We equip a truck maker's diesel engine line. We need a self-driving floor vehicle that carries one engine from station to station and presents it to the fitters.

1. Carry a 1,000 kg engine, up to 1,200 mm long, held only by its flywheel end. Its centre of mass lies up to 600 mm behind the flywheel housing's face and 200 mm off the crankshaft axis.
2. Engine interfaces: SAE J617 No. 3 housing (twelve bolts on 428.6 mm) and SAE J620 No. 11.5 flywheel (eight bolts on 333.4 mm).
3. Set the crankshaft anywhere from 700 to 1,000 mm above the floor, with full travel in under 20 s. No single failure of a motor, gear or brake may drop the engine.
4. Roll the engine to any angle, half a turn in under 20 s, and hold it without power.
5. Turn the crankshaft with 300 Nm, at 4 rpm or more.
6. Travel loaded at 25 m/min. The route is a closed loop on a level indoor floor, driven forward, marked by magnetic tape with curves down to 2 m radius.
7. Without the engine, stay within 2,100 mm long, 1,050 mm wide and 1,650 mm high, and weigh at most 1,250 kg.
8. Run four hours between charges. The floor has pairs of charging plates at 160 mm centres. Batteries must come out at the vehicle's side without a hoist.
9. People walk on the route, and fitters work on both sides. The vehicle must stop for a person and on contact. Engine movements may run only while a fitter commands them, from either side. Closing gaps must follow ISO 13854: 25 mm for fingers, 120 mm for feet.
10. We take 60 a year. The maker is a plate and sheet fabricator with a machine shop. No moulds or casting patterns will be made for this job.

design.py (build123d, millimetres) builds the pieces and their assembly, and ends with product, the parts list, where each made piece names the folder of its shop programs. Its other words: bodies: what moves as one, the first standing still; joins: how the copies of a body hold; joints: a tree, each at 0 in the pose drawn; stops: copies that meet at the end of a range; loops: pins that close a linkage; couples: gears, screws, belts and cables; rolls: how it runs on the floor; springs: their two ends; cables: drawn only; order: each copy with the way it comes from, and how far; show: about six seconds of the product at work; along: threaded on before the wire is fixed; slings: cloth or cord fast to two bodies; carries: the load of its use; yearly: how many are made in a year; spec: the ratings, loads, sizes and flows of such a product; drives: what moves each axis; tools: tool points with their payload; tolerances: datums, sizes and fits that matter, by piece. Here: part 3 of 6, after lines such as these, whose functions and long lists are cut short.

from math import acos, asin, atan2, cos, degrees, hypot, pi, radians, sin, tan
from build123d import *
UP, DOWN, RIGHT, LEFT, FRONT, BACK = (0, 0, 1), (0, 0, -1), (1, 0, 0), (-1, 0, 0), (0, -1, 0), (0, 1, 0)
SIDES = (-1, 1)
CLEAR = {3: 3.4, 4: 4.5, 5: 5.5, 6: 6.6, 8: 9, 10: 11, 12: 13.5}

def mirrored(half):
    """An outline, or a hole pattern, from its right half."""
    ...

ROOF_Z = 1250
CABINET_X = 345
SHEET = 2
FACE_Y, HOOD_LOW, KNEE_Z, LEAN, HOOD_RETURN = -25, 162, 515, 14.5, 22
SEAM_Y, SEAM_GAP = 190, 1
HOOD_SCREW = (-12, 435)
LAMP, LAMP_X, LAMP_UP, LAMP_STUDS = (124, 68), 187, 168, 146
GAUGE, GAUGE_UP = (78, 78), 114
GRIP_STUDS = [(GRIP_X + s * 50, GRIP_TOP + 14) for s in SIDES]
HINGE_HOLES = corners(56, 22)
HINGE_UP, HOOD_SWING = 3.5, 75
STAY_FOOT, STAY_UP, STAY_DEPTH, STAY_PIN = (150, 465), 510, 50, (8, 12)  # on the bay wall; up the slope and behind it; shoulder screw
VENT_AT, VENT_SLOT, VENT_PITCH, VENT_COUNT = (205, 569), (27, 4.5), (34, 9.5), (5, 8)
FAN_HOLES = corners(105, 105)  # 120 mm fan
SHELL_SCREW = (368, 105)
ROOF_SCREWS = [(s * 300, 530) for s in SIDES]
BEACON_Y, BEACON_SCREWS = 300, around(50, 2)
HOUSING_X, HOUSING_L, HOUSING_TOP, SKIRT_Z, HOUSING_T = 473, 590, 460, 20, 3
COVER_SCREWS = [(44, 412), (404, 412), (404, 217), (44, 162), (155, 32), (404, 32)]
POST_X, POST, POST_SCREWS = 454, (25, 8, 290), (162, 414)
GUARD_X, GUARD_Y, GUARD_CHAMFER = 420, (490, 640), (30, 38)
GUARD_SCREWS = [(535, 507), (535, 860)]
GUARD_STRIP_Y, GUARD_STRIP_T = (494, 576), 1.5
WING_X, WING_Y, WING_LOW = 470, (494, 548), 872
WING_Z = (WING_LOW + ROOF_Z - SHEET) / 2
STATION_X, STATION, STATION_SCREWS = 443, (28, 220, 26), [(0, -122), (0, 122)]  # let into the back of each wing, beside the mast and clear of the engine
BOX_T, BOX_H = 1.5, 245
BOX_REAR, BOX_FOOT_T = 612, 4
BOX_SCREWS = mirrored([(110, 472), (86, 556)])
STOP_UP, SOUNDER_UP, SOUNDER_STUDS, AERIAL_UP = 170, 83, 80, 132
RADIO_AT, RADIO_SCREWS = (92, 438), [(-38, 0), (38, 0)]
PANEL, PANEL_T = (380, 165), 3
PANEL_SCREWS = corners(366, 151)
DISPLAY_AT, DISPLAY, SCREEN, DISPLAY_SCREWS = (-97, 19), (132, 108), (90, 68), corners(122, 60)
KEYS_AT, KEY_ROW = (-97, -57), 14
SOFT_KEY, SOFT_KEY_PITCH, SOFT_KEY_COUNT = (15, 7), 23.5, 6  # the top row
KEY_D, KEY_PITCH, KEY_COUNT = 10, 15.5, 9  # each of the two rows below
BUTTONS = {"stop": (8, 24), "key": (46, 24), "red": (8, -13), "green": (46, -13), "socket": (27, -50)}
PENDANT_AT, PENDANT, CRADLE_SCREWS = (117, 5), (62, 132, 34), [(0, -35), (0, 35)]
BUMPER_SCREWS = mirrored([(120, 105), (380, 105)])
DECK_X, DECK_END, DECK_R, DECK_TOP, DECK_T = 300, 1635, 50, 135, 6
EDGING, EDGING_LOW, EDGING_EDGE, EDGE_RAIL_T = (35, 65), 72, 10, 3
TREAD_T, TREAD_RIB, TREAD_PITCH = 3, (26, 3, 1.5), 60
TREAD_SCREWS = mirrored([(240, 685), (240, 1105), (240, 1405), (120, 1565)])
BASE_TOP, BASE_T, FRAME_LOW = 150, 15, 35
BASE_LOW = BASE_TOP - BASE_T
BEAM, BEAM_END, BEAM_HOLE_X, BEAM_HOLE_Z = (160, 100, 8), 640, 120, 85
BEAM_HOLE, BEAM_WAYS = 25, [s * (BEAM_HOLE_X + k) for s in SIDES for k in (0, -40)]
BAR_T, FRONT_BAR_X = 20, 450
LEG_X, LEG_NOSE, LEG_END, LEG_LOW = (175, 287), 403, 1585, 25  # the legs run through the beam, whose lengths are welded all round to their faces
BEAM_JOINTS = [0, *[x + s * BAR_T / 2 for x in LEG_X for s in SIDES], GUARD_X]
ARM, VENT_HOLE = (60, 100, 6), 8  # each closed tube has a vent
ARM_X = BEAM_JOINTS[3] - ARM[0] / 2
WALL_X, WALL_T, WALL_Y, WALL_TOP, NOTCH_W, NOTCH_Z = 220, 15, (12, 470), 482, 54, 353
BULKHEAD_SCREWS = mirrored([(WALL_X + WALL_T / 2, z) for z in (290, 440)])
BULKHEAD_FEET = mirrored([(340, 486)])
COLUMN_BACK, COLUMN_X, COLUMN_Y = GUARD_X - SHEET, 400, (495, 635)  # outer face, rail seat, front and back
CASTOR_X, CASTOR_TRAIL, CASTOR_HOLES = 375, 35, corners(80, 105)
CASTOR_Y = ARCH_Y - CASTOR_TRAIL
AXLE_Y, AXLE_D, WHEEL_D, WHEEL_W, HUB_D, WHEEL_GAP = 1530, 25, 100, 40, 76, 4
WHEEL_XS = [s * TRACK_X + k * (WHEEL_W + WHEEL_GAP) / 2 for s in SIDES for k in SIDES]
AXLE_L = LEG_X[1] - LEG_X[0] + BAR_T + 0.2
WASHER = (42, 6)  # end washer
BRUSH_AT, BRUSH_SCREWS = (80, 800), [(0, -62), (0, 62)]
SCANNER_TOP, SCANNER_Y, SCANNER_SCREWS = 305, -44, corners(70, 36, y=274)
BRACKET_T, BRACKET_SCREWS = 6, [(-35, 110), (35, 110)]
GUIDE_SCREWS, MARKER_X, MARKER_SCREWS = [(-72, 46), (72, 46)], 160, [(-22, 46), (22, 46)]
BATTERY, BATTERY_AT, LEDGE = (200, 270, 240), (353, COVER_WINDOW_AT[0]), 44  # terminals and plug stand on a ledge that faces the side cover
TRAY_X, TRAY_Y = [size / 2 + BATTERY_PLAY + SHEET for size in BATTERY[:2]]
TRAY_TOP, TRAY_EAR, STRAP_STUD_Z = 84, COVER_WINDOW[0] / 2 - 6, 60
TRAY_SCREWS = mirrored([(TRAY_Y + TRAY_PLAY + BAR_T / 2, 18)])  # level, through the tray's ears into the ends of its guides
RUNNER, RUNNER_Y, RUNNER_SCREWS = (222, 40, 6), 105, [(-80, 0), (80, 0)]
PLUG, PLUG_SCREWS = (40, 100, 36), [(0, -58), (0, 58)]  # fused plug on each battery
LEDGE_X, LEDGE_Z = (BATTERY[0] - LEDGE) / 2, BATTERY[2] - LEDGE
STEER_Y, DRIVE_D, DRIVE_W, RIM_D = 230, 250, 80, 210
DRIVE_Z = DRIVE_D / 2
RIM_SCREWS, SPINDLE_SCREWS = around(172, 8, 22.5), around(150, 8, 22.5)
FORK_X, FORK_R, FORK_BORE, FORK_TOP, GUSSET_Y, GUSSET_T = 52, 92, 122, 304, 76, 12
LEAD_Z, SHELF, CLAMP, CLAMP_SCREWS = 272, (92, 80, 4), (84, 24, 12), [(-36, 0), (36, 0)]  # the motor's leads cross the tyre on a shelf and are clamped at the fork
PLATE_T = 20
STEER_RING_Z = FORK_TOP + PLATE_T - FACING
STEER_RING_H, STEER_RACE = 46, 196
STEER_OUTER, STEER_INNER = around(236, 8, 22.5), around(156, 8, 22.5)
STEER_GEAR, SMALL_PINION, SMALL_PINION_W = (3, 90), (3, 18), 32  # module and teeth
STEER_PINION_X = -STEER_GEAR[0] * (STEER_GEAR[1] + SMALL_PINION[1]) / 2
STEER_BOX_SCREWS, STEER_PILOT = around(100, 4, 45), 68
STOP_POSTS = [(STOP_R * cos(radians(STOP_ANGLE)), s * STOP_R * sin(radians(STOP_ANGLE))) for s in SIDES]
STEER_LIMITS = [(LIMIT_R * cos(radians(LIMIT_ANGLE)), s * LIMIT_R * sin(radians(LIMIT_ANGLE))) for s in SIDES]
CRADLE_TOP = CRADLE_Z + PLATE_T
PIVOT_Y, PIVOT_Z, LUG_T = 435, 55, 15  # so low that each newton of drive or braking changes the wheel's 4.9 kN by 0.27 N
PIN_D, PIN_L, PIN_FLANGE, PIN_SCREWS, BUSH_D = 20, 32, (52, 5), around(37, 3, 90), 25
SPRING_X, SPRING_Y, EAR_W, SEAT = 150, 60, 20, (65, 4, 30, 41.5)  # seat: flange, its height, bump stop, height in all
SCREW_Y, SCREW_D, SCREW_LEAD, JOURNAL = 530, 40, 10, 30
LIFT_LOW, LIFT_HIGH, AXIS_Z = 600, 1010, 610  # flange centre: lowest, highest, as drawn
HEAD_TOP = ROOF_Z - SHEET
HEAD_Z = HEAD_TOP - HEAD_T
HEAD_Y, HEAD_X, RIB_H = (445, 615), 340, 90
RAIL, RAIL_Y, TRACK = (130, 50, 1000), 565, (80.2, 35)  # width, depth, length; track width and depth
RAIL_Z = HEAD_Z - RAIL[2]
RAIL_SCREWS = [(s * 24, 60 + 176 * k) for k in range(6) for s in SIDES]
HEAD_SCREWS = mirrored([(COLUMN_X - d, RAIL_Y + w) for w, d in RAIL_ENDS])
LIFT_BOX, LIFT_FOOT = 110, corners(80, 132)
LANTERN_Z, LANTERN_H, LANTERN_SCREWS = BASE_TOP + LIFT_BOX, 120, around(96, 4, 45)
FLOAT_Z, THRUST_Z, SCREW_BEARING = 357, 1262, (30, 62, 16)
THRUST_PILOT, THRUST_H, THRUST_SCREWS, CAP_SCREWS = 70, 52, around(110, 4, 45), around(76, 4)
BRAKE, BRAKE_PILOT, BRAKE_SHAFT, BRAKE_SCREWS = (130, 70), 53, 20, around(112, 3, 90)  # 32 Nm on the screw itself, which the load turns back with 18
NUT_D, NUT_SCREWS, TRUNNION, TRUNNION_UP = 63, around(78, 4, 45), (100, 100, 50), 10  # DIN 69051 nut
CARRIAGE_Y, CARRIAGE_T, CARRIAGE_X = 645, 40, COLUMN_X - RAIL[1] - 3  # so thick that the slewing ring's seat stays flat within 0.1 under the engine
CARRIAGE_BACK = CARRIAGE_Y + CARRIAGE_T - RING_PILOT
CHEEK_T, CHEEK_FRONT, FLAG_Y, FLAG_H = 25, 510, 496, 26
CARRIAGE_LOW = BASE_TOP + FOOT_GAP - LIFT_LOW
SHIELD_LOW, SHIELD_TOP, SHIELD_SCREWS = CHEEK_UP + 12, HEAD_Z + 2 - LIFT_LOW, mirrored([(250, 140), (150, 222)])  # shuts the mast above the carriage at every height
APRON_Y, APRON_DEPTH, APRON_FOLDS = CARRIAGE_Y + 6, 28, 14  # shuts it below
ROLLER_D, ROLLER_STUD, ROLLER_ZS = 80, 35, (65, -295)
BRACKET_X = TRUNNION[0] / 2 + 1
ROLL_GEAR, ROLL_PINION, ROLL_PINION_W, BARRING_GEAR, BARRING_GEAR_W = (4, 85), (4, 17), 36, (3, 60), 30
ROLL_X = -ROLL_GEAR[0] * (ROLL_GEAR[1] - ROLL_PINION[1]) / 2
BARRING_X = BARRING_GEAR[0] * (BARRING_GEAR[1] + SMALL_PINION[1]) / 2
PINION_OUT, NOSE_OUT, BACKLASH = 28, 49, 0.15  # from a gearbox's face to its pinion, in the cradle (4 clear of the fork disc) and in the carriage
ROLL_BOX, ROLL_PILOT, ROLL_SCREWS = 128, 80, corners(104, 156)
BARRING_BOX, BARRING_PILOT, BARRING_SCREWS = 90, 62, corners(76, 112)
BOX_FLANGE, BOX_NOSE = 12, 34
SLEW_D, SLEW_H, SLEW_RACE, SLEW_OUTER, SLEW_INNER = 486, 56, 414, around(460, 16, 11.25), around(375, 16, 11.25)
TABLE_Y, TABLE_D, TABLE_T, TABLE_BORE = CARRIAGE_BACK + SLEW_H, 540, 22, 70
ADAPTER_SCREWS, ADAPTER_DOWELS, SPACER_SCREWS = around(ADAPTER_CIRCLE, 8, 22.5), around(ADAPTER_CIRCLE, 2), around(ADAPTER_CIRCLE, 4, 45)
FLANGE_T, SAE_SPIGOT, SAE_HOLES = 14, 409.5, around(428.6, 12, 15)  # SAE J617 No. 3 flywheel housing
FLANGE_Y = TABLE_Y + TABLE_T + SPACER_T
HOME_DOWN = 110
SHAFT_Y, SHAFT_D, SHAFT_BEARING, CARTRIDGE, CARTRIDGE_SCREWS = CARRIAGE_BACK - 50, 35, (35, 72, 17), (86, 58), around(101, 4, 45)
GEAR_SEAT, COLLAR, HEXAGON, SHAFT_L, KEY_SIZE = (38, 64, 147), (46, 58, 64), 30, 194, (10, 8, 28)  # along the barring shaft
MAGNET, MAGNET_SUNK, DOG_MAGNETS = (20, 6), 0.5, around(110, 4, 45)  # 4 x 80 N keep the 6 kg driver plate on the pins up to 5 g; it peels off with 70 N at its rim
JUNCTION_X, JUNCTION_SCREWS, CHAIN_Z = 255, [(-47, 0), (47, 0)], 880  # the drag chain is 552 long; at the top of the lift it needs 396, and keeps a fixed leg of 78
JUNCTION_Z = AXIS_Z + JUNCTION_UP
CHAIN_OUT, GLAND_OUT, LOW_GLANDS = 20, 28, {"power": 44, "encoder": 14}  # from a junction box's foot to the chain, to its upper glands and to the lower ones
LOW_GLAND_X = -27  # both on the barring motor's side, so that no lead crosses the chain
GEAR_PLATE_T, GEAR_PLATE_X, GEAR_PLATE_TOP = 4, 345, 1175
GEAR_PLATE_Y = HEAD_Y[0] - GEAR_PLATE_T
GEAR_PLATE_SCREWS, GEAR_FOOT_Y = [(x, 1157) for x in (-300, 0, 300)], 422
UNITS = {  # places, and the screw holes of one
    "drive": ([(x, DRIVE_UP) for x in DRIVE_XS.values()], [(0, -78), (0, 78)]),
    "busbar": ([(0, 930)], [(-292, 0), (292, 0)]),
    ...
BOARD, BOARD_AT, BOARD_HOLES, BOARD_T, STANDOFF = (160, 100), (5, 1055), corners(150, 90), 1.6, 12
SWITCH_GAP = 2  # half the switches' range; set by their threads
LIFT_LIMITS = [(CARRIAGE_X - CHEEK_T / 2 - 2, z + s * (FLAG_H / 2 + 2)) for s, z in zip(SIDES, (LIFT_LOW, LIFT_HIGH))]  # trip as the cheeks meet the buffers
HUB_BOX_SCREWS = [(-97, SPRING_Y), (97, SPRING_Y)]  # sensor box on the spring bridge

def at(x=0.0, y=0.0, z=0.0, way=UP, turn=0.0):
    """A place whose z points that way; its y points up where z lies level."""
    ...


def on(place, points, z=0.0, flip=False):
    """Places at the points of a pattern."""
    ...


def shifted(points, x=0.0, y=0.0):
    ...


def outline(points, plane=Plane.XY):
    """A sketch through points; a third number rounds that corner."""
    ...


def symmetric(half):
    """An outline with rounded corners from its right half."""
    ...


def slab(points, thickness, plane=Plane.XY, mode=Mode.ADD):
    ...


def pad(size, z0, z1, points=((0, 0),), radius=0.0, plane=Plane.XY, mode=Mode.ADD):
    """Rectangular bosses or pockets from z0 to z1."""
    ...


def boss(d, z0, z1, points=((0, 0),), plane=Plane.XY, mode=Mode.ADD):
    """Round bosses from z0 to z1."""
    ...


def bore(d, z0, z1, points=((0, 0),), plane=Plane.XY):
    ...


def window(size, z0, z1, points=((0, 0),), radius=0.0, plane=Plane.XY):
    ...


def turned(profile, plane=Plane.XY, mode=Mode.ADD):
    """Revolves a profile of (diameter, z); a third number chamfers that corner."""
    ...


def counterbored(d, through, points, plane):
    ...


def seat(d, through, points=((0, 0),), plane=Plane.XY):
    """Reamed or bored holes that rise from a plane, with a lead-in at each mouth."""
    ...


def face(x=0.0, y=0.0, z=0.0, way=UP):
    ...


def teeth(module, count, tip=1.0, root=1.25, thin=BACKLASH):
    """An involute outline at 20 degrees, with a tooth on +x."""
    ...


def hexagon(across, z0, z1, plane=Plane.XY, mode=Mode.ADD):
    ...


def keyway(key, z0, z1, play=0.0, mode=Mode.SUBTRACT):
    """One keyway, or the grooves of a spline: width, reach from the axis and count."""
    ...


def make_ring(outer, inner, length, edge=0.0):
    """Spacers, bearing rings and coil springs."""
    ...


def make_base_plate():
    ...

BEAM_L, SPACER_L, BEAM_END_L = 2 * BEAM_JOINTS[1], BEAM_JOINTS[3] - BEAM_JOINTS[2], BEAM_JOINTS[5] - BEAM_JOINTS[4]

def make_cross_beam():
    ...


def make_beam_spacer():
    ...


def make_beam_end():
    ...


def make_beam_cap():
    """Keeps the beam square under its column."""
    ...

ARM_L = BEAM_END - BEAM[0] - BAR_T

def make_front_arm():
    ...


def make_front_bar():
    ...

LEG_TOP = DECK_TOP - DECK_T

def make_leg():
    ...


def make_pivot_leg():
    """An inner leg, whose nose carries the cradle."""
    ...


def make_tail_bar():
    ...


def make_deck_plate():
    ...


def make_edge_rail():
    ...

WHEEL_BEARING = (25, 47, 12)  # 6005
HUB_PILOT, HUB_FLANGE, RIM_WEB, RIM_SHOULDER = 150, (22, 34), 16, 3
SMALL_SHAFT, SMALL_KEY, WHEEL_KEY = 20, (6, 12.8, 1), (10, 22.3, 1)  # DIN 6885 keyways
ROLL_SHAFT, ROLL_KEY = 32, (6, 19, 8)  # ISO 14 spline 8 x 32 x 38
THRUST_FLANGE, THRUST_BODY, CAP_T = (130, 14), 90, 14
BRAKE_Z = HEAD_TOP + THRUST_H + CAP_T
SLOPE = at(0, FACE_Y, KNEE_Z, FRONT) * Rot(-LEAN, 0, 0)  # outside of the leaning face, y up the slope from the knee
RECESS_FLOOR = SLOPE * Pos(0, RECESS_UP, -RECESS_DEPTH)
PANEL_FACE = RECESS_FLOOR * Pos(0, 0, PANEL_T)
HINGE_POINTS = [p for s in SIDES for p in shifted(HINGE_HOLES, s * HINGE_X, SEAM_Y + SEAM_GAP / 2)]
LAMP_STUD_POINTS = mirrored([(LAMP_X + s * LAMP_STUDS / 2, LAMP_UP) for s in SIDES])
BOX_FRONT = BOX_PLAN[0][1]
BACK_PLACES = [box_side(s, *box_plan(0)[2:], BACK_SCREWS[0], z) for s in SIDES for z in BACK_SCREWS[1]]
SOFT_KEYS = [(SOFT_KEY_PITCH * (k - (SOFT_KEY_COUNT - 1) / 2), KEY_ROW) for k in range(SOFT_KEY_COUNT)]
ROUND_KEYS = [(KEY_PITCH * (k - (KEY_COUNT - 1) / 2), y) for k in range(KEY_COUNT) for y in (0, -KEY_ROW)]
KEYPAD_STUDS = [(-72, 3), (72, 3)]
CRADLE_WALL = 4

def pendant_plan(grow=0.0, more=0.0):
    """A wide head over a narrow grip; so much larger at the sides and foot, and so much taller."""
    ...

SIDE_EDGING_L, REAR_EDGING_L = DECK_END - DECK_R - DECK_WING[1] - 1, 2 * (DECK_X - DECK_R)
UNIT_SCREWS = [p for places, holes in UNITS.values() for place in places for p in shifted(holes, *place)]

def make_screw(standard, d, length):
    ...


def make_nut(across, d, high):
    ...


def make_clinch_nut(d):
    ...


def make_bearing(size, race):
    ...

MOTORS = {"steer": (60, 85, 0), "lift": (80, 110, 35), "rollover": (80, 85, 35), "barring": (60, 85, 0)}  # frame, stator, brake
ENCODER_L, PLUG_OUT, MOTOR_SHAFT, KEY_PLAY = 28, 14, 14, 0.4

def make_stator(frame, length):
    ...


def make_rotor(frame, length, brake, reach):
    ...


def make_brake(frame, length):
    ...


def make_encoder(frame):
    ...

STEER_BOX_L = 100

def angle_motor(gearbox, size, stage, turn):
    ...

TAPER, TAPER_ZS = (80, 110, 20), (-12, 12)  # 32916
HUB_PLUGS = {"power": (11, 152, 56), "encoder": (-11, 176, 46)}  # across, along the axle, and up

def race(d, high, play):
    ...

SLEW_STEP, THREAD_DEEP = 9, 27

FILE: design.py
def make_steer_gear_ring():
    high = STEER_RING_H - 6
    with BuildPart() as part:
        extrude(teeth(*STEER_GEAR), high, dir=UP)
        turned([(0, 0), (STEER_RACE + 0.2, 0), *race(STEER_RACE, STEER_RING_H, 0.2), (STEER_RACE + 0.2, high), (0, high)], mode=Mode.SUBTRACT)
        bore(12, 0, THREAD_DEEP, STEER_OUTER)
    return part.part


def make_steer_inner_ring():
    with BuildPart() as part:
        turned([(120, 6), (STEER_RACE, 6), *race(STEER_RACE, STEER_RING_H, 0), (STEER_RACE, STEER_RING_H, 0.5), (120, STEER_RING_H)])
        bore(12, STEER_RING_H - THREAD_DEEP, STEER_RING_H, STEER_INNER)
    return part.part


def make_slew_outer_ring():
    high = SLEW_H - SLEW_STEP
    with BuildPart() as part:
        turned([(SLEW_RACE + 0.2, 0), *race(SLEW_RACE, SLEW_H, 0.2), (SLEW_RACE + 0.2, high), (SLEW_D, high, 1), (SLEW_D, 0, 1)])
        counterbored(12, high, SLEW_OUTER, face(z=high))
    return part.part


def make_slew_gear_ring():
    with BuildPart() as part:
        turned([(300, SLEW_STEP), (SLEW_RACE, SLEW_STEP), *race(SLEW_RACE, SLEW_H, 0), (SLEW_RACE, SLEW_H), (300, SLEW_H)])
        extrude(teeth(*ROLL_GEAR, tip=1.25, root=0.8, thin=-BACKLASH), SLEW_H, dir=UP, mode=Mode.SUBTRACT)
        bore(12, SLEW_H - THREAD_DEEP, SLEW_H, SLEW_INNER)
    return part.part


COUPLING, COUPLING_KEY = (55, 22, 78), (6, 13.8, 1)  # outside, bores, length
COUPLING_Z = LANTERN_Z + 4
SET_SCREW, SET_SCREW_UP = (5, 12), 12  # in the lower hub, on the gearbox's key
SCREW_FLOAT = 5  # between the coupling and the screw's shoulder, for a welded stand that is out by 3; the keyed end slides in its hub
SCREW_STEP = COUPLING_Z + COUPLING[2] + SCREW_FLOAT
SCREW_LOW, SCREW_TOP = COUPLING_Z + COUPLING[2] - 35, THRUST_Z + 2 * SCREW_BEARING[2] + 11
BRAKE_HUB = (39, 2, 42)  # diameter, from and to

def make_ball_screw():
    end, shoulder, stub, tip = SCREW_STEP, FLOAT_Z + SCREW_BEARING[2], BRAKE_SHAFT - 0.02, BRAKE_Z + BRAKE_HUB[2] + 2
    with BuildPart() as part:
        turned([(0, SCREW_LOW), (COUPLING[1] - 0.02, SCREW_LOW, 1), (COUPLING[1] - 0.02, end), (JOURNAL, end, 1), (JOURNAL, shoulder), (36, shoulder), (36, shoulder + 12), (SCREW_D, shoulder + 12, 1),
                (SCREW_D, HEAD_Z - 20, 1), (36, HEAD_Z - 20), (36, THRUST_Z), (JOURNAL, THRUST_Z), (JOURNAL, SCREW_TOP, 1), (stub, SCREW_TOP), (stub, tip, 1), (0, tip)])
        keyway(COUPLING_KEY, SCREW_LOW + 3, end - 3, KEY_PLAY, Mode.ADD)
        keyway(SMALL_KEY, BRAKE_Z + BRAKE_HUB[1] + 2, tip - 4, KEY_PLAY, Mode.ADD)
    return part.part


BRAKE_DISCS = [(8, 16), (26, 34)]


def make_safety_brake():
    wide, high = BRAKE
    with BuildPart() as part:
        turned([(0, -3), (BRAKE_PILOT - 0.1, -3, 0.5), (BRAKE_PILOT - 0.1, 0), (wide, 0, 0.5), (wide, high, 2), (0, high)])
        bore(BRAKE_HUB[0] + 1, -3, BRAKE_HUB[2] + 6)
        for low, top in BRAKE_DISCS:
            bore(96, low, top)
            turned([(wide - 4, low), (wide, low), (wide, top), (wide - 4, top)], mode=Mode.SUBTRACT)
        bore(CLEAR[6], 0, high, BRAKE_SCREWS)
    return part.part


def make_brake_rotor():
    with BuildPart() as part:
        boss(*BRAKE_HUB)
        for low, top in BRAKE_DISCS:
            boss(95, low + 0.15, top - 0.15)
        seat(BRAKE_SHAFT, BRAKE_HUB[2] - BRAKE_HUB[1], plane=Plane.XY.offset(BRAKE_HUB[1]))
        keyway(SMALL_KEY, *BRAKE_HUB[1:])
    return part.part


NUT_L = 60


def make_ball_nut():
    with BuildPart() as part:
        turned([(SCREW_D + 0.1, -10), (58, -10), (58, -14), (93, -14, 1), (93, 0), (NUT_D - 0.04, 0), (NUT_D - 0.04, NUT_L, 1), (SCREW_D + 0.1, NUT_L)])
        bore(CLEAR[8], -14, 0, NUT_SCREWS)
    return part.part


def make_coupling():
    wide, hole, long = COUPLING
    with BuildPart() as part:
        turned([(hole, 0, 1), (wide, 0, 1), (wide, 30), (wide - 4, 30), (wide - 4, long - 30), (wide, long - 30), (wide, long, 1), (hole, long, 1)])
        keyway(COUPLING_KEY, 0, long)
        bore(SET_SCREW[0], 0, wide / 2, [(0, SET_SCREW_UP)], Plane.YZ)
    return part.part


NUT_Z, SAFETY_NUT = AXIS_Z + TRUNNION_UP - TRUNNION[2] / 2, 44


def make_bellows(long, folds):
    pleats = [(58 if k % 2 == 0 else 76, 3 + (long - 6) * k / (2 * folds)) for k in range(2 * folds + 1)]
    with BuildPart() as part:
        turned([(50, 0), (62, 0), (62, 3), *pleats, (80, long - 3), (80, long), (56, long), *[(d - 2, z) for d, z in pleats[::-1]], (50, 3)])
    return part.part


def make_apron():
    long, deep = AXIS_Z + CARRIAGE_LOW - DECK_TOP - TREAD_T, APRON_DEPTH
    pleats = [((deep - 2) * (k % 2), 3 + (long - 6) * k / (2 * APRON_FOLDS)) for k in range(2 * APRON_FOLDS + 1)]
    with BuildPart() as part:
        slab([(0, 0), (deep, 0), (deep, 3), *[(y + 2, z) for y, z in pleats], (deep, long - 3), (deep, long), (0, long), *pleats[::-1]], 2 * CARRIAGE_X, Plane.YZ.offset(-CARRIAGE_X))
    return part.part


def make_buffer(d, high, stud=8):
    with BuildPart() as part:
        turned([(0, -12), (stud, -12, 0.6), (stud, 0), (d, 0), (d, high, 2), (0, high)])
    return part.part


def make_cable_clamp():
    with BuildPart() as part:
        pad(CLAMP, 0, CLAMP[2], radius=3)
        for which, d in (("power", 12), ("encoder", 7)):
            bore(d, 0, CLAMP[2], [(HUB_PLUGS[which][0], 0)])
        bore(CLEAR[5], 0, CLAMP[2], CLAMP_SCREWS)
    return part.part


SIDE_ROLLER = (26, 14)
SIDE_ROLLER_OUT = COLUMN_X - RAIL[1] + TRACK[1] - CARRIAGE_X - SIDE_ROLLER[0] / 2 - 0.1


def make_roller_stud():
    spigot = ROLLER_STUD - 0.02
    with BuildPart() as part:
        turned([(0, 1 - CHEEK_T), (spigot, 1 - CHEEK_T, 1), (spigot, 0), (58, 0), (58, 2), (52, 2), (52, 34), (56, 34), (56, 35), (0, 35)])
        window((SIDE_ROLLER[1] + 0.4, SIDE_ROLLER[0] + 2), 10, 35)
        boss(8, -10, 10, [(0, SIDE_ROLLER_OUT)], Plane.YZ)
        bore(8, -CHEEK_T, 20 - CHEEK_T)
    return part.part


CASTOR_PLATE = 8


def make_castor_plate():
    with BuildPart() as part:
        pad((110, 135), -CASTOR_PLATE, 0, radius=10)
        turned([(0, 0), (88, 0), (88, -15.9), (24, -15.9), (24, -24.1), (36, -24.1), (36, -28), (0, -28)])
        bore(CLEAR[10], -CASTOR_PLATE, 0, CASTOR_HOLES)
    return part.part


CASTOR_AXLE = (CASTOR_TRAIL, WHEEL_D / 2 - BASE_LOW)


def make_castor_fork():
    y, z = CASTOR_AXLE
    with BuildPart() as part:
        boss(96, -24, -16)
        for x in (-25.3, 20.3):
            slab([(-38, -24), (38, -24), (y + 16, z + 6), (y + 16, z - 16, 12), (y - 14, z - 16, 10)], 5, Plane.YZ.offset(x))
        boss(12, -31, 31, [CASTOR_AXLE], Plane.YZ)
        for x in (-33, 25.3):
            hexagon(18, x, x + 7.7, Plane.YZ.shift_origin((0, y, z)))
        bore(24.1, -24, -16)
    return part.part


def make_castor_wheel():
    half = WHEEL_W / 2
    with BuildPart() as part:
        turned([(12.1, -half), (34, -half), (40, -10), (70, -10), (76, -half), (WHEEL_D, -half, 3), (WHEEL_D, half, 3), (76, half), (70, 10), (40, 10), (34, half), (12.1, half)])
    return part.part


# ---------------------------------------------------------------- bought electrics

SWITCH_L = 80


def make_proximity_switch():
    with BuildPart() as part:
        turned([(0, 0), (10, 0), (10, -2), (12, -2), (12, 8 - SWITCH_L), (10, 8 - SWITCH_L), (10, -SWITCH_L), (0, -SWITCH_L)])
    return part.part


def make_unit(size, holes, screw=4, ear=3, fins=0, ports=()):
    """A case on a foot with fixing ears; ports are its plugs, as place, diameter and length."""
    reach = [max(size[k] / 2, max(abs(p[k]) for p in holes) + 2 * screw - 1) for k in (0, 1)]
    with BuildPart() as part:
        pad((2 * reach[0], 2 * reach[1]), 0, ear, radius=3)
        pad(size, 0, size[2], radius=3)
        if fins:
            window((3, size[1]), size[2] - 8, size[2], [((k - (fins - 1) / 2) * 8, 0) for k in range(fins)])
        for place, d, long in ports:
            boss(d, -2, long, plane=Plane(place))
        bore(CLEAR[screw], 0, ear, holes)
    return part.part


def top_port(size, x, out, d=14, long=8):
    return at(x, size[1] / 2, out, BACK), d, long


def low_port(size, x, out, d=14, long=8):
    return at(x, -size[1] / 2, out, FRONT), d, long


def side_ports(size, out):
    return [(at(s * size[0] / 2, 0, out, (s, 0, 0)), 16, 6) for s in SIDES]


DRIVE_CASE, BUSBAR, POWER_CASE, CONVERTER, CONTROLLER = (56, 136, 100), (560, 36, 44), (56, 64, 62), (70, 116, 60), (170, 100, 55)
TORQUE_OFF = (17, 56)  # a drive's plug for safe torque off
JUNCTION, HUB_BOX, PRECHARGE, RADIO = (76, 76, 56), (176, 50, 30), (40, 64, 24), (58, 36, 100)
JUNCTION_GLANDS = [low_port(JUNCTION, 0, CHAIN_OUT, 30, 16), *[low_port(JUNCTION, LOW_GLAND_X, out) for out in LOW_GLANDS.values()], *[top_port(JUNCTION, x, GLAND_OUT) for x in (-22, 0, 22)]]


def make_servo_drive():
    ports = [top_port(DRIVE_CASE, -17, 30), top_port(DRIVE_CASE, *TORQUE_OFF, 10), low_port(DRIVE_CASE, -17, 55, 18), low_port(DRIVE_CASE, 17, 80), *[(at(s * 14, 40, DRIVE_CASE[2]), 12, 6) for s in SIDES]]
    with BuildPart() as part:
        add(make_unit(DRIVE_CASE, UNITS["drive"][1], ports=ports))
        window((10, 3), 8, 60, [(s * DRIVE_CASE[0] / 2, 9 * k) for s in SIDES for k in range(-6, 7)])
    return part.part


def make_isolator():
    with BuildPart() as part:
        add(make_unit(POWER_CASE, UNITS["isolator"][1], ports=[*side_ports(POWER_CASE, 35), top_port(POWER_CASE, 18, 35)]))
        boss(40, POWER_CASE[2], POWER_CASE[2] + 4)
        pad((12, 46), POWER_CASE[2], POWER_CASE[2] + 18, radius=4)
    return part.part


def make_din_rail():
    with BuildPart() as part:
        slab(mirrored([(13.5, 0), (13.5, 6.5), (17.5, 6.5), (17.5, 7.5), (12.5, 7.5), (12.5, 1)]), 210, Plane.YZ.offset(-105))  # EN 60715, 35 x 7.5
        bore(CLEAR[4], 0, 1, UNITS["rail"][1])
    return part.part


RELAY, TERMINALS = (90, 100, 110), (90, 56, 48)
RELAY_X, TERMINALS_X = 170, 262


def make_rail_unit(size, slices):
    """Snaps behind the flanges of the rail."""
    with BuildPart() as part:
        pad(size, 7.5, size[2], radius=2)
        for s in SIDES:
            slab([(s * 17.5, 8), (s * 17.5, 6.5), (s * 17, 6.5), (s * 17.5, 4), (s * 19, 4), (s * 19, 8)], size[0] - 4, Plane.YZ.offset(2 - size[0] / 2))
        window((0.8, size[1]), size[2] - 6, size[2], [((k + 1) * size[0] / slices - size[0] / 2, 0) for k in range(slices - 1)])
    return part.part


def make_grommet(hole, t):
    with BuildPart() as part:
        turned([(hole - 6, -t - 2), (hole + 3, -t - 2, 1), (hole + 3, -t), (hole, -t), (hole, 0), (hole + 6, 0), (hole + 6, 2, 1), (hole - 6, 2)])
    return part.part


TERMINAL_Y, TERMINAL = 112, (22, 18, 30)


def make_battery():
    wide, long, high = BATTERY
    with BuildPart() as part:
        pad((wide, long), 0, high, radius=4)
        chamfer(part.edges().filter_by(Axis.Z, reverse=True), 2)
        window((LEDGE, long), LEDGE_Z, high, [(LEDGE_X, 0)])
        pad(TERMINAL, LEDGE_Z, LEDGE_Z + TERMINAL[2], [(LEDGE_X, s * TERMINAL_Y) for s in SIDES], 3)
        bore(6, LEDGE_Z - 12, LEDGE_Z, shifted(PLUG_SCREWS, LEDGE_X))
    return part.part


BRUSH_EAR = 4.5


def make_brush_holder():
    with BuildPart() as part:
        pad((50, 144), 0, BRUSH_EAR, radius=5)
        pad((44, 104), 0, 80, radius=4)
        window((30, 90), 40, 80)
        bore(CLEAR[5], 0, BRUSH_EAR, BRUSH_SCREWS)
    return part.part


def make_brush():
    with BuildPart() as part:
        slab([(-45, 40), (45, 40), (45, 104), (32, 117), (-32, 117), (-45, 104)], 30, Plane.YZ.offset(-15))
    return part.part


def make_scanner_body():
    """Hung upside down: its origin is the top of the beam's axis, and its back stands toward +y."""
    back, rear = BAR_T - SCANNER_Y, 53
    with BuildPart() as part:
        slab(symmetric([(51, rear, 4), (51, -30), (30, -53)]), 62, Plane.XY.offset(-62))
        chamfer([e for e in part.edges().group_by(Axis.Z)[-1] if e.center().Y < -35], 9)
        pad((92, back - rear + 2), -62, 0, [(0, (back + rear - 2) / 2)])
        bore(5, -12, 0, [(x, z - SCANNER_TOP) for x, z in SCANNER_SCREWS], face(y=back, way=BACK))
    return part.part


def make_scanner_window():
    with BuildPart() as part:
        turned([(0, -62), (94, -62), (94, -80), (84, -122), (94, -126), (94, -143), (0, -143)])
        pad((94, 40), -143, -62, [(0, 33)], 3)
    return part.part


def make_scanner_cap():
    with BuildPart() as part:
        turned([(0, -143), (102, -143, 1), (102, -152, 2), (0, -152)])
    return part.part


def make_scanner_display():
    with BuildPart() as part:
        pad((40, 18), 0, 1, radius=2)
    return part.part


def make_lamp_case():
    with BuildPart() as part:
        pad(LAMP, -45, 2.5, radius=8.5)
        pad((LAMP_STUDS + 14, 20), -SHEET - 3, -SHEET, radius=3)
        window((LAMP[0] - 7, LAMP[1] - 7), -36, 2.5, radius=5.5)
        bore(CLEAR[4], -SHEET - 3, -SHEET, mirrored([(LAMP_STUDS / 2, 0)]))
    return part.part


def make_reflector():
    size = LAMP[0] - 7, LAMP[1] - 7
    with BuildPart() as part:
        pad(size, -36, -1, radius=5.5)
        with BuildSketch(Plane.XY.offset(-1)):
            RectangleRounded(size[0] - 3, size[1] - 3, 5)
        with BuildSketch(Plane.XY.offset(-26)):
            RectangleRounded(56, 36, 16)
        loft(mode=Mode.SUBTRACT)
    return part.part


def make_bulb():
    with BuildPart() as part:
        turned([(0, -26), (22, -26), (22, -6, 5), (0, -6)])
    return part.part


def make_pane(size, thick, radius):
    with BuildPart() as part:
        pad(size, 0, thick, radius=radius)
    return part.part


GAUGE_WINDOW = ((44, 16), (6, 20))


def make_gauge():
    with BuildPart() as part:
        pad(GAUGE, 0, 2.5, radius=2)
        pad((45.6, 45.6), -30, 0, radius=2)
        window((8, 14), -24, 0, mirrored([(20, 0)]))
        for s in SIDES:  # springy barbs
            slab([(s * 21.4, -24), (s * 22.8, -24), (s * 22.8, -8), (s * 23.6, -SHEET), (s * 21.4, -SHEET)], 10, Plane.XZ.offset(-5))
        window(GAUGE_WINDOW[0], 1.5, 2.5, [GAUGE_WINDOW[1]], 1)
    return part.part


def make_display():
    with BuildPart() as part:
        pad(DISPLAY, 0, 8, radius=4)
        chamfer(part.edges().group_by(Axis.Z)[-1], 1.5)
        pad((DISPLAY[0] - 23, DISPLAY[1] - 15), -42, 0, radius=2)
        window(SCREEN, 5, 8, radius=1)
        bore(4, 0, 6.5, DISPLAY_SCREWS)
    return part.part


def make_keypad():
    with BuildPart() as part:
        pad((151, 41), -3, 0, radius=2)
        pad(SOFT_KEY, 0, PANEL_T + 1.5, SOFT_KEYS, 1.3)
        boss(KEY_D, 0, PANEL_T + 1.5, ROUND_KEYS)
        bore(CLEAR[3], -3, 0, KEYPAD_STUDS)
    return part.part


BUTTON_L = 42


def make_button(head):
    """A 22 mm panel device: the head's profile stands on z = 0, the contacts lie behind."""
    with BuildPart() as part:
        turned([(0, -BUTTON_L), (20, -BUTTON_L), (20, -16), (22, -16), (22, 0), *head, (0, head[-1][1])])
    return part.part


def make_key_switch():
    with BuildPart() as part:
        add(make_button([(29, 0), (29, 8, 1), (22, 8), (22, 13)]))
        pad((3, 20), 13, 30, radius=1)
    return part.part


def make_pendant():
    _, high, deep = PENDANT
    with BuildPart() as part:
        slab(pendant_plan(), deep)
        chamfer(part.edges().group_by(Axis.Z)[-1], 2)
        window((44, 18), deep - 1, deep, [(0, 46)], 1)
        boss(14, high / 2 - 2, high / 2 + 16, [(0, 20)], face(way=FRONT))
        pad((12, 18), deep - 13, deep - 3, [(PENDANT[0] / 2 - 2, 26)], 2)  # enabling switch
    return part.part


def make_pendant_keys():
    with BuildPart() as part:
        pad((42, 82), 0, 0.3, [(0, -10)], 2)
        pad((10, 9), 0, 1.8, [(13 * i, 22 - 16 * k) for i in (-1, 0, 1) for k in range(5)], 2)
    return part.part


def make_beacon_base():
    with BuildPart() as part:
        turned([(0, 0), (84, 0), (84, 14, 2), (70, 22), (0, 22)])
        bore(5, 0, 12, BEACON_SCREWS)
    return part.part


BEACON_RIB_R, BEACON_RIBS = 28.5, range(32, 80, 9)  # the lens rings


def make_beacon_dome():
    with BuildPart() as part:
        with BuildSketch(Plane.XZ):
            add(outline([(0, 22), (31, 22), (29, 107, 26), (0, 107)]))
            with Locations(*[(BEACON_RIB_R, z) for z in BEACON_RIBS]):
                Circle(3)
        revolve()
    return part.part


def make_beacon_plug():
    with BuildPart() as part:
        turned([(0, 0), (12, 0), (20, 10), (20, 48), (10, 62), (0, 62)])
        window((30, 4), 0, 62, [(0, -11)])
    return part.part


def make_aerial():
    with BuildPart() as part:
        turned([(0, -14), (8, -14), (8, 0), (12, 0), (12, 18, 2), (0, 18)])
        turned([(0, 0), (10, 0), (9, 82, 2), (0, 82)], face(z=11, way=FRONT))
    return part.part


def make_hinge_leaf(side):
    """The rear leaf (side 1) has three knuckles and the pin, the front one two."""
    with BuildPart() as part:
        pad((80, 16), 0, 2, [(0, side * 12)], 1)
        for x in range(-32 if side > 0 else -16, 33, 32):
            boss(6.6, x - 7.9, x + 7.9, [(0, HINGE_UP)], Plane.YZ)
            pad((15.8, 5), 0.3, 2, [(x, side * 3)])
        boss(3 if side > 0 else 3.06, -39, 39, [(0, HINGE_UP)], Plane.YZ, Mode.ADD if side > 0 else Mode.SUBTRACT)
        bore(CLEAR[4], 0, 2, [p for p in HINGE_HOLES if p[1] * side > 0])
    return part.part


STAY_X = WALL_X + WALL_T + STAY_PIN[1] / 2
HOOD_AXIS = at(0, SEAM_Y + SEAM_GAP / 2, ROOF_Z + HINGE_UP, LEFT)
STAY_LOW, STAY_HIGH = Vector(STAY_X, *STAY_FOOT), SLOPE * Pos(STAY_X, STAY_UP, -STAY_DEPTH)
STAY_L = (STAY_HIGH.position - STAY_LOW).length
STAY_STROKE = ((HOOD_AXIS * Rot(0, 0, HOOD_SWING) * HOOD_AXIS.inverse() * STAY_HIGH).position - STAY_LOW).length - STAY_L
STAY_TUBE = 480
STAY_PISTON = STAY_TUBE - 20 - STAY_STROKE


def stay_eye(z):
    boss(20, -5, 5, [(0, z)], Plane.YZ)
    bore(STAY_PIN[0] + 0.1, -6, 6, [(0, z)], Plane.YZ)


def make_stay_tube():
    with BuildPart() as part:
        turned([(0, 7), (9, 7), (9, 30), (22, 30, 1), (22, STAY_TUBE, 1), (10.1, STAY_TUBE), (10.1, STAY_TUBE - 10), (12.1, STAY_TUBE - 10), (12.1, STAY_PISTON), (0, STAY_PISTON)])
        stay_eye(0)
    return part.part


def make_stay_rod():
    with BuildPart() as part:
        turned([(0, STAY_PISTON), (12, STAY_PISTON), (12, STAY_PISTON + 10), (10, STAY_PISTON + 10), (10, STAY_L - 14), (9, STAY_L - 14), (9, STAY_L - 7), (0, STAY_L - 7)])
        stay_eye(STAY_L)
    return part.part


def make_fan():
    with BuildPart() as part:
        pad((120, 120), 0, 25, radius=6)
        bore(114, 0, 25)
        boss(42, 0, 25)
        with BuildSketch(Plane.XY.offset(20)):
            with PolarLocations(39, 7):
                Rectangle(40, 16)
        extrude(amount=3)
        for d in range(56, 114, 16):  # finger guard
            turned([(d, 23), (d + 4, 23), (d + 4, 25), (d, 25)])
        bore(CLEAR[4], 0, 25, FAN_HOLES)
    return part.part


def make_filter():
    with BuildPart() as part:
        pad((180, 124), 0, 8, radius=4)
        window((166, 84), 0, 5, radius=3)
        bore(CLEAR[4], 0, 8, FAN_HOLES)
    return part.part


STATION_PLATE, STATION_STOP = (40, 262, 3), 92


def make_station():
    """Sunk behind its plate. Up, down, roll left, roll right and bar work only while the other hand holds the sixth, the enabling button."""
    with BuildPart() as part:
        pad(STATION, -STATION[2], 0, radius=3)
        pad(STATION_PLATE, 0, STATION_PLATE[2], radius=4)
        boss(22, 0, STATION_PLATE[2] + 3, [(0, 56 - 30 * k) for k in range(6)])
        bore(CLEAR[4], 0, STATION_PLATE[2], STATION_SCREWS)
    return part.part


def make_station_stop():
    with BuildPart() as part:
        turned([(0, 0), (22, 0), (22, 8), (32, 10), (32, 18, 3), (0, 18)])
    return part.part


# ---------------------------------------------------------------- places

DRIVE = at(0, STEER_Y, DRIVE_Z, RIGHT)
STEER_BOX = at(STEER_PINION_X, STEER_Y, CRADLE_TOP, DOWN)
HALF_TOOTH = 180 / SMALL_PINION[1]
LIFT_GEARBOX = at(0, SCREW_Y, LANTERN_Z, turn=-90)
CARRIAGE = at(0, CARRIAGE_Y, AXIS_Z, BACK)
ROLL_GEARBOX, BARRING_GEARBOX = CARRIAGE * Pos(-ROLL_X, 0, 0), CARRIAGE * Pos(-BARRING_X, 0, 0)
LIFT_STAGE, ROLL_STAGE, BARRING_STAGE = 30, 70, 70
MOTOR_PLACES = {
    "steer": STEER_BOX * at(z=-STEER_BOX_L, way=DOWN, turn=90),
    "lift": angle_motor(LIFT_GEARBOX, LIFT_BOX, LIFT_STAGE, 90),
    "rollover": angle_motor(ROLL_GEARBOX, ROLL_BOX, ROLL_STAGE, 0),
    "barring": angle_motor(BARRING_GEARBOX, BARRING_BOX, BARRING_STAGE, 180),
}
SLEW, TABLE, FLANGE, SHAFT = [at(0, y, AXIS_Z, BACK) for y in (CARRIAGE_BACK, TABLE_Y, FLANGE_Y, SHAFT_Y)]
MAGNETS = on(SHAFT, DOG_MAGNETS, SHAFT_L)
TRUNNION_Z = AXIS_Z + TRUNNION_UP
NUT = at(0, SCREW_Y, NUT_Z)
STAY = Location(Plane(STAY_LOW, RIGHT, STAY_HIGH.position - STAY_LOW))
STAY_SCREWS = [at(WALL_X + WALL_T, *STAY_FOOT, RIGHT), STAY_HIGH * at(STAY_PIN[1] / 2, way=LEFT)]
BULKHEAD = at(0, WALL_Y[1], 0, BACK)
ROLLERS = [at(s * CARRIAGE_X, RAIL_Y, AXIS_Z + z, (s, 0, 0)) for s in SIDES for z in ROLLER_ZS]
RAILS = [at(s * COLUMN_X, RAIL_Y, RAIL_Z, (-s, 0, 0), 90) for s in SIDES]
CRADLE_PINS = [at(s * BEAM_JOINTS[1], PIVOT_Y, PIVOT_Z, (-s, 0, 0)) for s in SIDES]
TRUNNION_PINS = [at(s * (BRACKET_X + LUG_T), SCREW_Y, TRUNNION_Z, (s, 0, 0)) for s in SIDES]
BEAM_Y, BEAM_Z = BEAM_END - BEAM[0] / 2, FRAME_LOW + BEAM[1] / 2
LEAD_CLAMP = DRIVE * Pos(0, LEAD_Z - DRIVE_Z, FORK_X + PLATE_T)
SAFETY_BRAKE = at(0, SCREW_Y, BRAKE_Z)
CASTORS = [at(s * CASTOR_X, CASTOR_Y, BASE_LOW) for s in SIDES]
WHEELS = [at(x - WHEEL_W / 2, AXLE_Y, WHEEL_D / 2, RIGHT) for x in WHEEL_XS]
AXLES = [at(s * (LEG_X[1] + BAR_T / 2), AXLE_Y, WHEEL_D / 2, (-s, 0, 0)) for s in SIDES]
SEATS = [at(s * SPRING_X, SPRING_Y, z, way) for z, way in ((CRADLE_TOP, UP), (WALL_TOP, DOWN)) for s in SIDES]
WASHERS = [*[p * Pos(0, 0, AXLE_L) for p in AXLES], STEER_BOX * Pos(0, 0, PINION_OUT + SMALL_PINION_W), *[p * at(z=-CHEEK_T, way=DOWN) for p in ROLLERS],
           ROLL_GEARBOX * Pos(0, 0, NOSE_OUT + ROLL_PINION_W), BARRING_GEARBOX * Pos(0, 0, NOSE_OUT + SMALL_PINION_W), SHAFT * at(way=DOWN), SHAFT * Pos(0, 0, SHAFT_L)]
SWITCHES = [*[at(x, STEER_Y + y, STEER_RING_Z + SWITCH_GAP, DOWN) for x, y in STEER_LIMITS], at(0, TABLE_Y - SWITCH_GAP, AXIS_Z - HOME_DOWN, BACK), *[at(x, FLAG_Y - SWITCH_GAP, z, BACK) for x, z in LIFT_LIMITS]]
SWITCH_NUTS = [*[at(x, STEER_Y + y, CRADLE_TOP) for x, y in STEER_LIMITS], at(0, CARRIAGE_BACK, AXIS_Z - HOME_DOWN, BACK), *[at(x, GEAR_PLATE_Y, z, FRONT) for x, z in LIFT_LIMITS]]
GEAR_PLATE = at(0, GEAR_PLATE_Y, 0, FRONT)
JUNCTIONS = [at(JUNCTION_X, CARRIAGE_Y, JUNCTION_Z, FRONT), at(JUNCTION_X, HEAD_Y[0], CHAIN_Z, BACK)]
TRAY_Z = BASE_TOP + RUNNER[2]
TRAYS = [at(s * BATTERY_AT[0], BATTERY_AT[1], TRAY_Z, turn=90 - 90 * s) for s in SIDES]
RUNNERS = [at(s * BATTERY_AT[0], BATTERY_AT[1] + k * RUNNER_Y, BASE_TOP, turn=90 - 90 * k) for s in SIDES for k in SIDES]
TRAY_GUIDES = [at(s * (BATTERY_AT[0] - SHEET / 2), BATTERY_AT[1] + y, BASE_TOP, FRONT if s > 0 else BACK) for s in SIDES for y, _ in TRAY_SCREWS]
STRAP_STUDS = [t * at(0, s * (TRAY_Y - SHEET), STRAP_STUD_Z, (0, s, 0)) for t in TRAYS for s in SIDES]
BATTERIES = [t * Pos(0, 0, SHEET) for t in TRAYS]
PLUGS = [b * Pos(LEDGE_X, 0, LEDGE_Z) for b in BATTERIES]
BRUSHES = [at(s * BRUSH_AT[0], BRUSH_AT[1], LEG_TOP, DOWN) for s in SIDES]
BAR_BACK, BRACKET_BACK = at(0, BAR_T, 0, BACK), at(0, BAR_T + BRACKET_T, 0, BACK)
GUIDE, MARKER = BRACKET_BACK * Pos(0, GUIDE_SCREWS[0][1], 0), BAR_BACK * Pos(-MARKER_X, MARKER_SCREWS[0][1], 0)
SCANNER = at(0, SCANNER_Y, SCANNER_TOP)
LAMPS = on(SLOPE, [(s * LAMP_X, LAMP_UP) for s in SIDES])
BUTTON_PLACES = {name: PANEL_FACE * Pos(*place, 0) for name, place in BUTTONS.items()}
PENDANT_PLACE = PANEL_FACE * Pos(*PENDANT_AT, CRADLE_WALL)
FAN = at(SHEET - CABINET_X, *VENT_AT, RIGHT)
BOX_FACE = at(0, BOX_FRONT, ROOF_Z, FRONT)
SOUNDER = at(0, BOX_FRONT + BOX_T, ROOF_Z + SOUNDER_UP, BACK)
STATIONS = [at(s * STATION_X, WING_Y[1], WING_Z, BACK) for s in SIDES]
EDGING_Z = EDGING_LOW + EDGING[1] / 2
SIDE_EDGINGS = [at(s * DECK_X, DECK_END - DECK_R - SIDE_EDGING_L / 2, EDGING_Z, FRONT if s > 0 else BACK) for s in SIDES]
SIDE_STRIP_L = SIDE_EDGING_L - 40
ROOF = at(z=ROOF_Z)
OUTWARD = (0, -cos(radians(LEAN)), sin(radians(LEAN)))  # square to the leaning face

SCREWS = {  # standard, thread, length, and the places of the heads
    "Castor screw": ("ISO4762", 10, 20, [p for c in CASTORS for p in on(c, CASTOR_HOLES, -CASTOR_PLATE, True)]),
    "Washer screw": ("ISO10642", 8, 20, [p * Pos(0, 0, WASHER[1]) for p in WASHERS]),
    "Brush screw": ("ISO4762", 5, 10, [p for b in BRUSHES for p in on(b, BRUSH_SCREWS, BRUSH_EAR)]),
    "Bumper screw": ("ISO4762", 8, 30, on(BAR_BACK, BUMPER_SCREWS)),
    "Scanner screw": ("ISO7380", 5, 16, on(BRACKET_BACK, SCANNER_SCREWS)),
    "Bracket screw": ("ISO7380", 8, 20, on(BRACKET_BACK, BRACKET_SCREWS)),
    "Floor sensor screw": ("ISO4762", 5, 20, on(BRACKET_BACK, GUIDE_SCREWS, 4) + on(BAR_BACK, shifted(MARKER_SCREWS, -MARKER_X), 4)),

    "Rim screw": ("ISO4762", 8, 25, on(DRIVE, RIM_SCREWS, HUB_FLANGE[0] - RIM_WEB, True)),
    "Spindle screw": ("ISO4762", 10, 30, on(DRIVE, SPINDLE_SCREWS, FORK_X + PLATE_T)),
    "Clamp screw": ("ISO4762", 5, 25, on(LEAD_CLAMP, CLAMP_SCREWS, CLAMP[2])),
    "Fork screw": ("ISO4762", 12, 40, on(at(0, STEER_Y, FORK_TOP), STEER_OUTER, flip=True)),
    "Cradle screw": ("ISO4762", 12, 40, on(at(0, STEER_Y, CRADLE_TOP), STEER_INNER + STOP_POSTS)),
    "Steer gearbox screw": ("ISO4762", 6, 25, on(STEER_BOX, STEER_BOX_SCREWS, -10, True)),
    "Seat screw": ("ISO4762", 8, 35, [p * at(z=-PLATE_T, way=DOWN) for p in SEATS]),
    "Pin screw": ("ISO10642", 5, 16, [p for pin in CRADLE_PINS + TRUNNION_PINS for p in on(pin, PIN_SCREWS, PIN_FLANGE[1])]),
    "Sensor box screw": ("ISO4762", 5, 12, on(at(z=WALL_TOP + PLATE_T + 3), HUB_BOX_SCREWS)),
    "Rail screw": ("ISO10642", 10, 30, [p for r in RAILS for p in on(r, [(s, w) for w, s in RAIL_SCREWS], RAIL[1] - TRACK[1])]),
    "Lift gearbox screw": ("ISO4762", 10, 25, on(at(0, SCREW_Y, BASE_TOP + 12), LIFT_FOOT)),
    "Lantern screw": ("ISO4762", 6, 20, on(at(0, SCREW_Y, LANTERN_Z + 10), LANTERN_SCREWS)),
    "Bulkhead screw": ("ISO7380", 6, 12, on(BULKHEAD, BULKHEAD_SCREWS, SHEET) + on(at(z=BASE_TOP + SHEET), BULKHEAD_FEET)),
    "Nut screw": ("ISO4762", 8, 30, on(NUT, NUT_SCREWS, -14, True)),
    "Rollover gearbox screw": ("ISO4762", 10, 30, on(ROLL_GEARBOX, ROLL_SCREWS, -BOX_FLANGE, True)),
    "Barring gearbox screw": ("ISO4762", 8, 25, on(BARRING_GEARBOX, BARRING_SCREWS, -BOX_FLANGE, True)),
    "Cartridge screw": ("ISO10642", 6, 20, on(SHAFT, CARTRIDGE_SCREWS, CARTRIDGE[1])),
    "Slewing ring screw": ("ISO4762", 12, 60, on(SLEW, SLEW_OUTER, SLEW_H - SLEW_STEP - 13)),
    "Turntable screw": ("ISO4762", 12, 30, on(TABLE, SLEW_INNER, TABLE_T - 13)),
    "Spacer screw": ("ISO10642", 8, 40, on(FLANGE, SPACER_SCREWS)),
    "Adapter screw": ("ISO4762", 12, 60, on(FLANGE, ADAPTER_SCREWS, FLANGE_T)),
    "Magnet screw": ("ISO10642", 4, 16, [p * Pos(0, 0, MAGNET[1] - MAGNET_SUNK) for p in MAGNETS]),
    "Shield screw": ("ISO7380", 8, 16, on(CARRIAGE, SHIELD_SCREWS, -SHEET, True)),
    "Junction screw": ("ISO4762", 4, 8, [p for j in JUNCTIONS for p in on(j, JUNCTION_SCREWS, 3)]),
    "Head screw": ("ISO4762", 10, 30, on(at(z=HEAD_TOP - 11), HEAD_SCREWS)),
    "Thrust screw": ("ISO4762", 10, 35, on(at(0, SCREW_Y, HEAD_TOP + THRUST_FLANGE[1]), THRUST_SCREWS)),
    "Cap screw": ("ISO4762", 6, 20, on(SAFETY_BRAKE, CAP_SCREWS, -7)),
    "Brake screw": ("ISO4762", 6, 80, on(SAFETY_BRAKE, BRAKE_SCREWS, BRAKE[1])),
    "Unit screw": ("ISO4762", 4, 8, on(GEAR_PLATE, UNIT_SCREWS[:-2], 3)),
    "Mounting rail screw": ("ISO7380", 4, 6, on(GEAR_PLATE, UNIT_SCREWS[-2:], 1)),
    "Board screw": ("ISO7380", 3, 6, on(GEAR_PLATE, shifted(BOARD_HOLES, *BOARD_AT), STANDOFF - GEAR_PLATE_T + BOARD_T)),
    "Electrical plate screw": ("ISO4762", 6, 16, on(GEAR_PLATE, GEAR_PLATE_SCREWS) + on(at(z=WALL_TOP + GEAR_PLATE_T), mirrored([(WALL_X + WALL_T / 2, GEAR_FOOT_Y)]))),
    "Runner screw": ("ISO10642", 5, 16, [p for r in RUNNERS for p in on(r, RUNNER_SCREWS, RUNNER[2])]),
    "Tray screw": ("ISO7380", 8, 16, [p for t in TRAYS for p in on(t * at(TRAY_X, way=RIGHT), TRAY_SCREWS)]),
    "Plug screw": ("ISO4762", 6, 12, [p for plug in PLUGS for p in on(plug, PLUG_SCREWS, 3)]),
    "Guard screw": ("ISO7380", 6, 16, [at(s * (GUARD_X + GUARD_STRIP_T), y, z, (s, 0, 0)) for s in SIDES for y, z in GUARD_SCREWS]),
    "Station screw": ("ISO4762", 4, 8, [p for s in STATIONS for p in on(s, STATION_SCREWS, STATION_PLATE[2])]),
    "Beacon screw": ("ISO7380", 5, 10, on(ROOF, shifted(BEACON_SCREWS, y=BEACON_Y), -SHEET, True)),
    "Roof screw": ("ISO7380", 10, 20, on(ROOF, ROOF_SCREWS)),
    "Box screw": ("ISO4762", 6, 20, on(ROOF, BOX_SCREWS, BOX_FOOT_T)),
    "Radio screw": ("ISO4762", 4, 8, on(ROOF, shifted(RADIO_SCREWS, *RADIO_AT), BOX_FOOT_T + 3)),
    "Box back screw": ("ISO7380", 4, 6, [ROOF * p * Pos(0, 0, BOX_T) for p in BACK_PLACES]),
    "Housing screw": ("ISO7380", 5, 12, [at(s * POST_X, y, z, way) for y, way in ((-SHEET, FRONT), (HOUSING_L, BACK)) for s in SIDES for z in POST_SCREWS]),
    "Shell screw": ("ISO7380", 5, 8, on(at(z=HOUSING_TOP), mirrored([SHELL_SCREW])[::-1])),
    "Cover screw": ("ISO7380", 5, 8, [at(s * (HOUSING_X + SHEET), y, z, (s, 0, 0)) for s in SIDES for y, z in COVER_SCREWS]),
    "Hood screw": ("ISO7380", 5, 8, [at(s * CABINET_X, *HOOD_SCREW, (s, 0, 0)) for s in SIDES]),
    "Hinge screw": ("ISO7380", 4, 8, on(ROOF, HINGE_POINTS, 2)),
    "Display screw": ("ISO7380", 4, 8, on(RECESS_FLOOR, shifted(DISPLAY_SCREWS, *DISPLAY_AT), flip=True)),
    "Keypad screw": ("ISO7380", 3, 6, on(RECESS_FLOOR, shifted(KEYPAD_STUDS, *KEYS_AT), -3, True)),
    "Pendant cradle screw": ("ISO10642", 3, 8, on(PENDANT_PLACE, CRADLE_SCREWS)),
    "Panel screw": ("ISO7380", 4, 8, on(PANEL_FACE, PANEL_SCREWS)),
    "Tread screw": ("ISO10642", 4, 10, on(at(z=DECK_TOP + TREAD_T), TREAD_SCREWS)),
}
CLINCH_NUTS = {
    "Guard clinch nut": [p for s in STATIONS for p in on(s, STATION_SCREWS, -SHEET, True)],
    "Hood clinch nut": on(ROOF, [p for p in HINGE_POINTS if p[1] < SEAM_Y], -SHEET, True),
    "Tray clinch nut": on(RECESS_FLOOR, PANEL_SCREWS, -SHEET, True),
    "Box clinch nut": [ROOF * p * at(z=-BOX_T, way=DOWN) for p in BACK_PLACES],
}
HOUSING_NUTS = [at(s * x, y, z, (-s, 0, 0)) for s in SIDES for x, y, z in [*[(HOUSING_X - HOUSING_T, *p) for p in COVER_SCREWS], (CABINET_X - SHEET - HOUSING_T, *HOOD_SCREW)]]
HOOD_STUDS = on(SLOPE, LAMP_STUD_POINTS, flip=True) + [at(x, FACE_Y, z, BACK) for x, z in GRIP_STUDS]
BOX_STUDS = on(SOUNDER, mirrored([(SOUNDER_STUDS / 2, 0)]), -BOX_T)


def screws(name):
    standard, d, length, places = SCREWS[name]
    screw = make_screw(standard, d, length)
    return [place * screw for place in places]


def motor(name, reach):
    """Stator, rotor and encoder in their places, then the brake."""
    (frame, length, brake), place = MOTORS[name], MOTOR_PLACES[name]
    parts = [place * make_stator(frame, length), place * make_rotor(frame, length, brake, reach), place * Pos(0, 0, length + brake) * make_encoder(frame)]
    return parts + [place * Pos(0, 0, length) * make_brake(frame, brake)] if brake else parts


def copies(piece, places):
    return [place * piece for place in places]


if __name__ == "__main__":
    steer_motor = motor("steer", STEER_BOX_L - 39)
    lift_motor = motor("lift", LIFT_BOX / 2 + LIFT_STAGE - COUPLING[1] / 2 - 5)
    roll_motor = motor("rollover", ROLL_BOX / 2 + ROLL_STAGE - ROLL_SHAFT / 2 - 5)
    barring_motor = motor("barring", BARRING_BOX / 2 + BARRING_STAGE - SMALL_SHAFT / 2 - 5)
    wheel_bearing, screw_bearing, shaft_bearing, taper = make_bearing(WHEEL_BEARING, 32), make_bearing(SCREW_BEARING, 42), make_bearing(SHAFT_BEARING, 48), make_bearing(TAPER, 95)
    wheel_seats = [w * Pos(0, 0, z) for w in WHEELS for z in (0, WHEEL_W - WHEEL_BEARING[2])]
    thrust_seats = [at(0, SCREW_Y, THRUST_Z + k * SCREW_BEARING[2]) for k in (0, 1)]
    shaft_seats = [SHAFT * Pos(0, 0, z) for z in (0, CARTRIDGE[1] - SHAFT_BEARING[2])]
    hub_seats = [DRIVE * Pos(0, 0, z) for z in TAPER_ZS]
    clinch_nut, small_nut, ring_nut = make_clinch_nut(4), make_nut(7, 4, 3.2), make_ring(30, 22, 6, 0.5)
    lamp_button = make_button([(29, 0), (29, 9, 1.5), (22, 9), (22, 12, 1)])
    assembly = Compound(children=[
        at(z=BASE_LOW) * make_base_plate(),  # Base plate-1
        at(0, BEAM_Y, BEAM_Z, RIGHT) * make_cross_beam(),  # Cross beam-1
        *copies(make_beam_spacer(), [at(s * (BEAM_JOINTS[2] + SPACER_L / 2), BEAM_Y, BEAM_Z, RIGHT) for s in SIDES]),  # Beam spacer
        *copies(make_beam_end(), [at(s * (BEAM_JOINTS[4] + BEAM_END_L / 2), BEAM_Y, BEAM_Z, RIGHT) for s in SIDES]),  # Beam end
        *copies(make_beam_cap(), [at(s * GUARD_X, BEAM_Y, BEAM_Z, (s, 0, 0)) for s in SIDES]),  # Beam cap
        *copies(make_grommet(BEAM_HOLE, BEAM[2]), [at(x, y, BEAM_HOLE_Z, way) for y, way in ((BEAM_END - BEAM[0], FRONT), (BEAM_END, BACK)) for x in BEAM_WAYS]),  # Beam grommet
        *copies(make_front_arm(), [at(s * ARM_X, BAR_T + ARM_L / 2, FRAME_LOW + ARM[1] / 2, FRONT) for s in SIDES]),  # Front arm
        at(0, BAR_T, 0, FRONT) * make_front_bar(),  # Front bar-1
        *copies(make_pivot_leg(), [at(s * LEG_X[0] - BAR_T / 2, way=RIGHT) for s in SIDES]),  # Pivot leg
        *copies(make_leg(), [at(s * LEG_X[1] - BAR_T / 2, way=RIGHT) for s in SIDES]),  # Leg
        at(0, LEG_END + BAR_T, 0, FRONT) * make_tail_bar(),  # Tail bar-1
        at(z=LEG_TOP) * make_deck_plate(),  # Deck plate-1
        *copies(make_edge_rail(), [at(z=(LEG_TOP + EDGING_LOW) / 2) * Rot(0, turn, 0) for turn in (180, 0)]),  # Edge rail
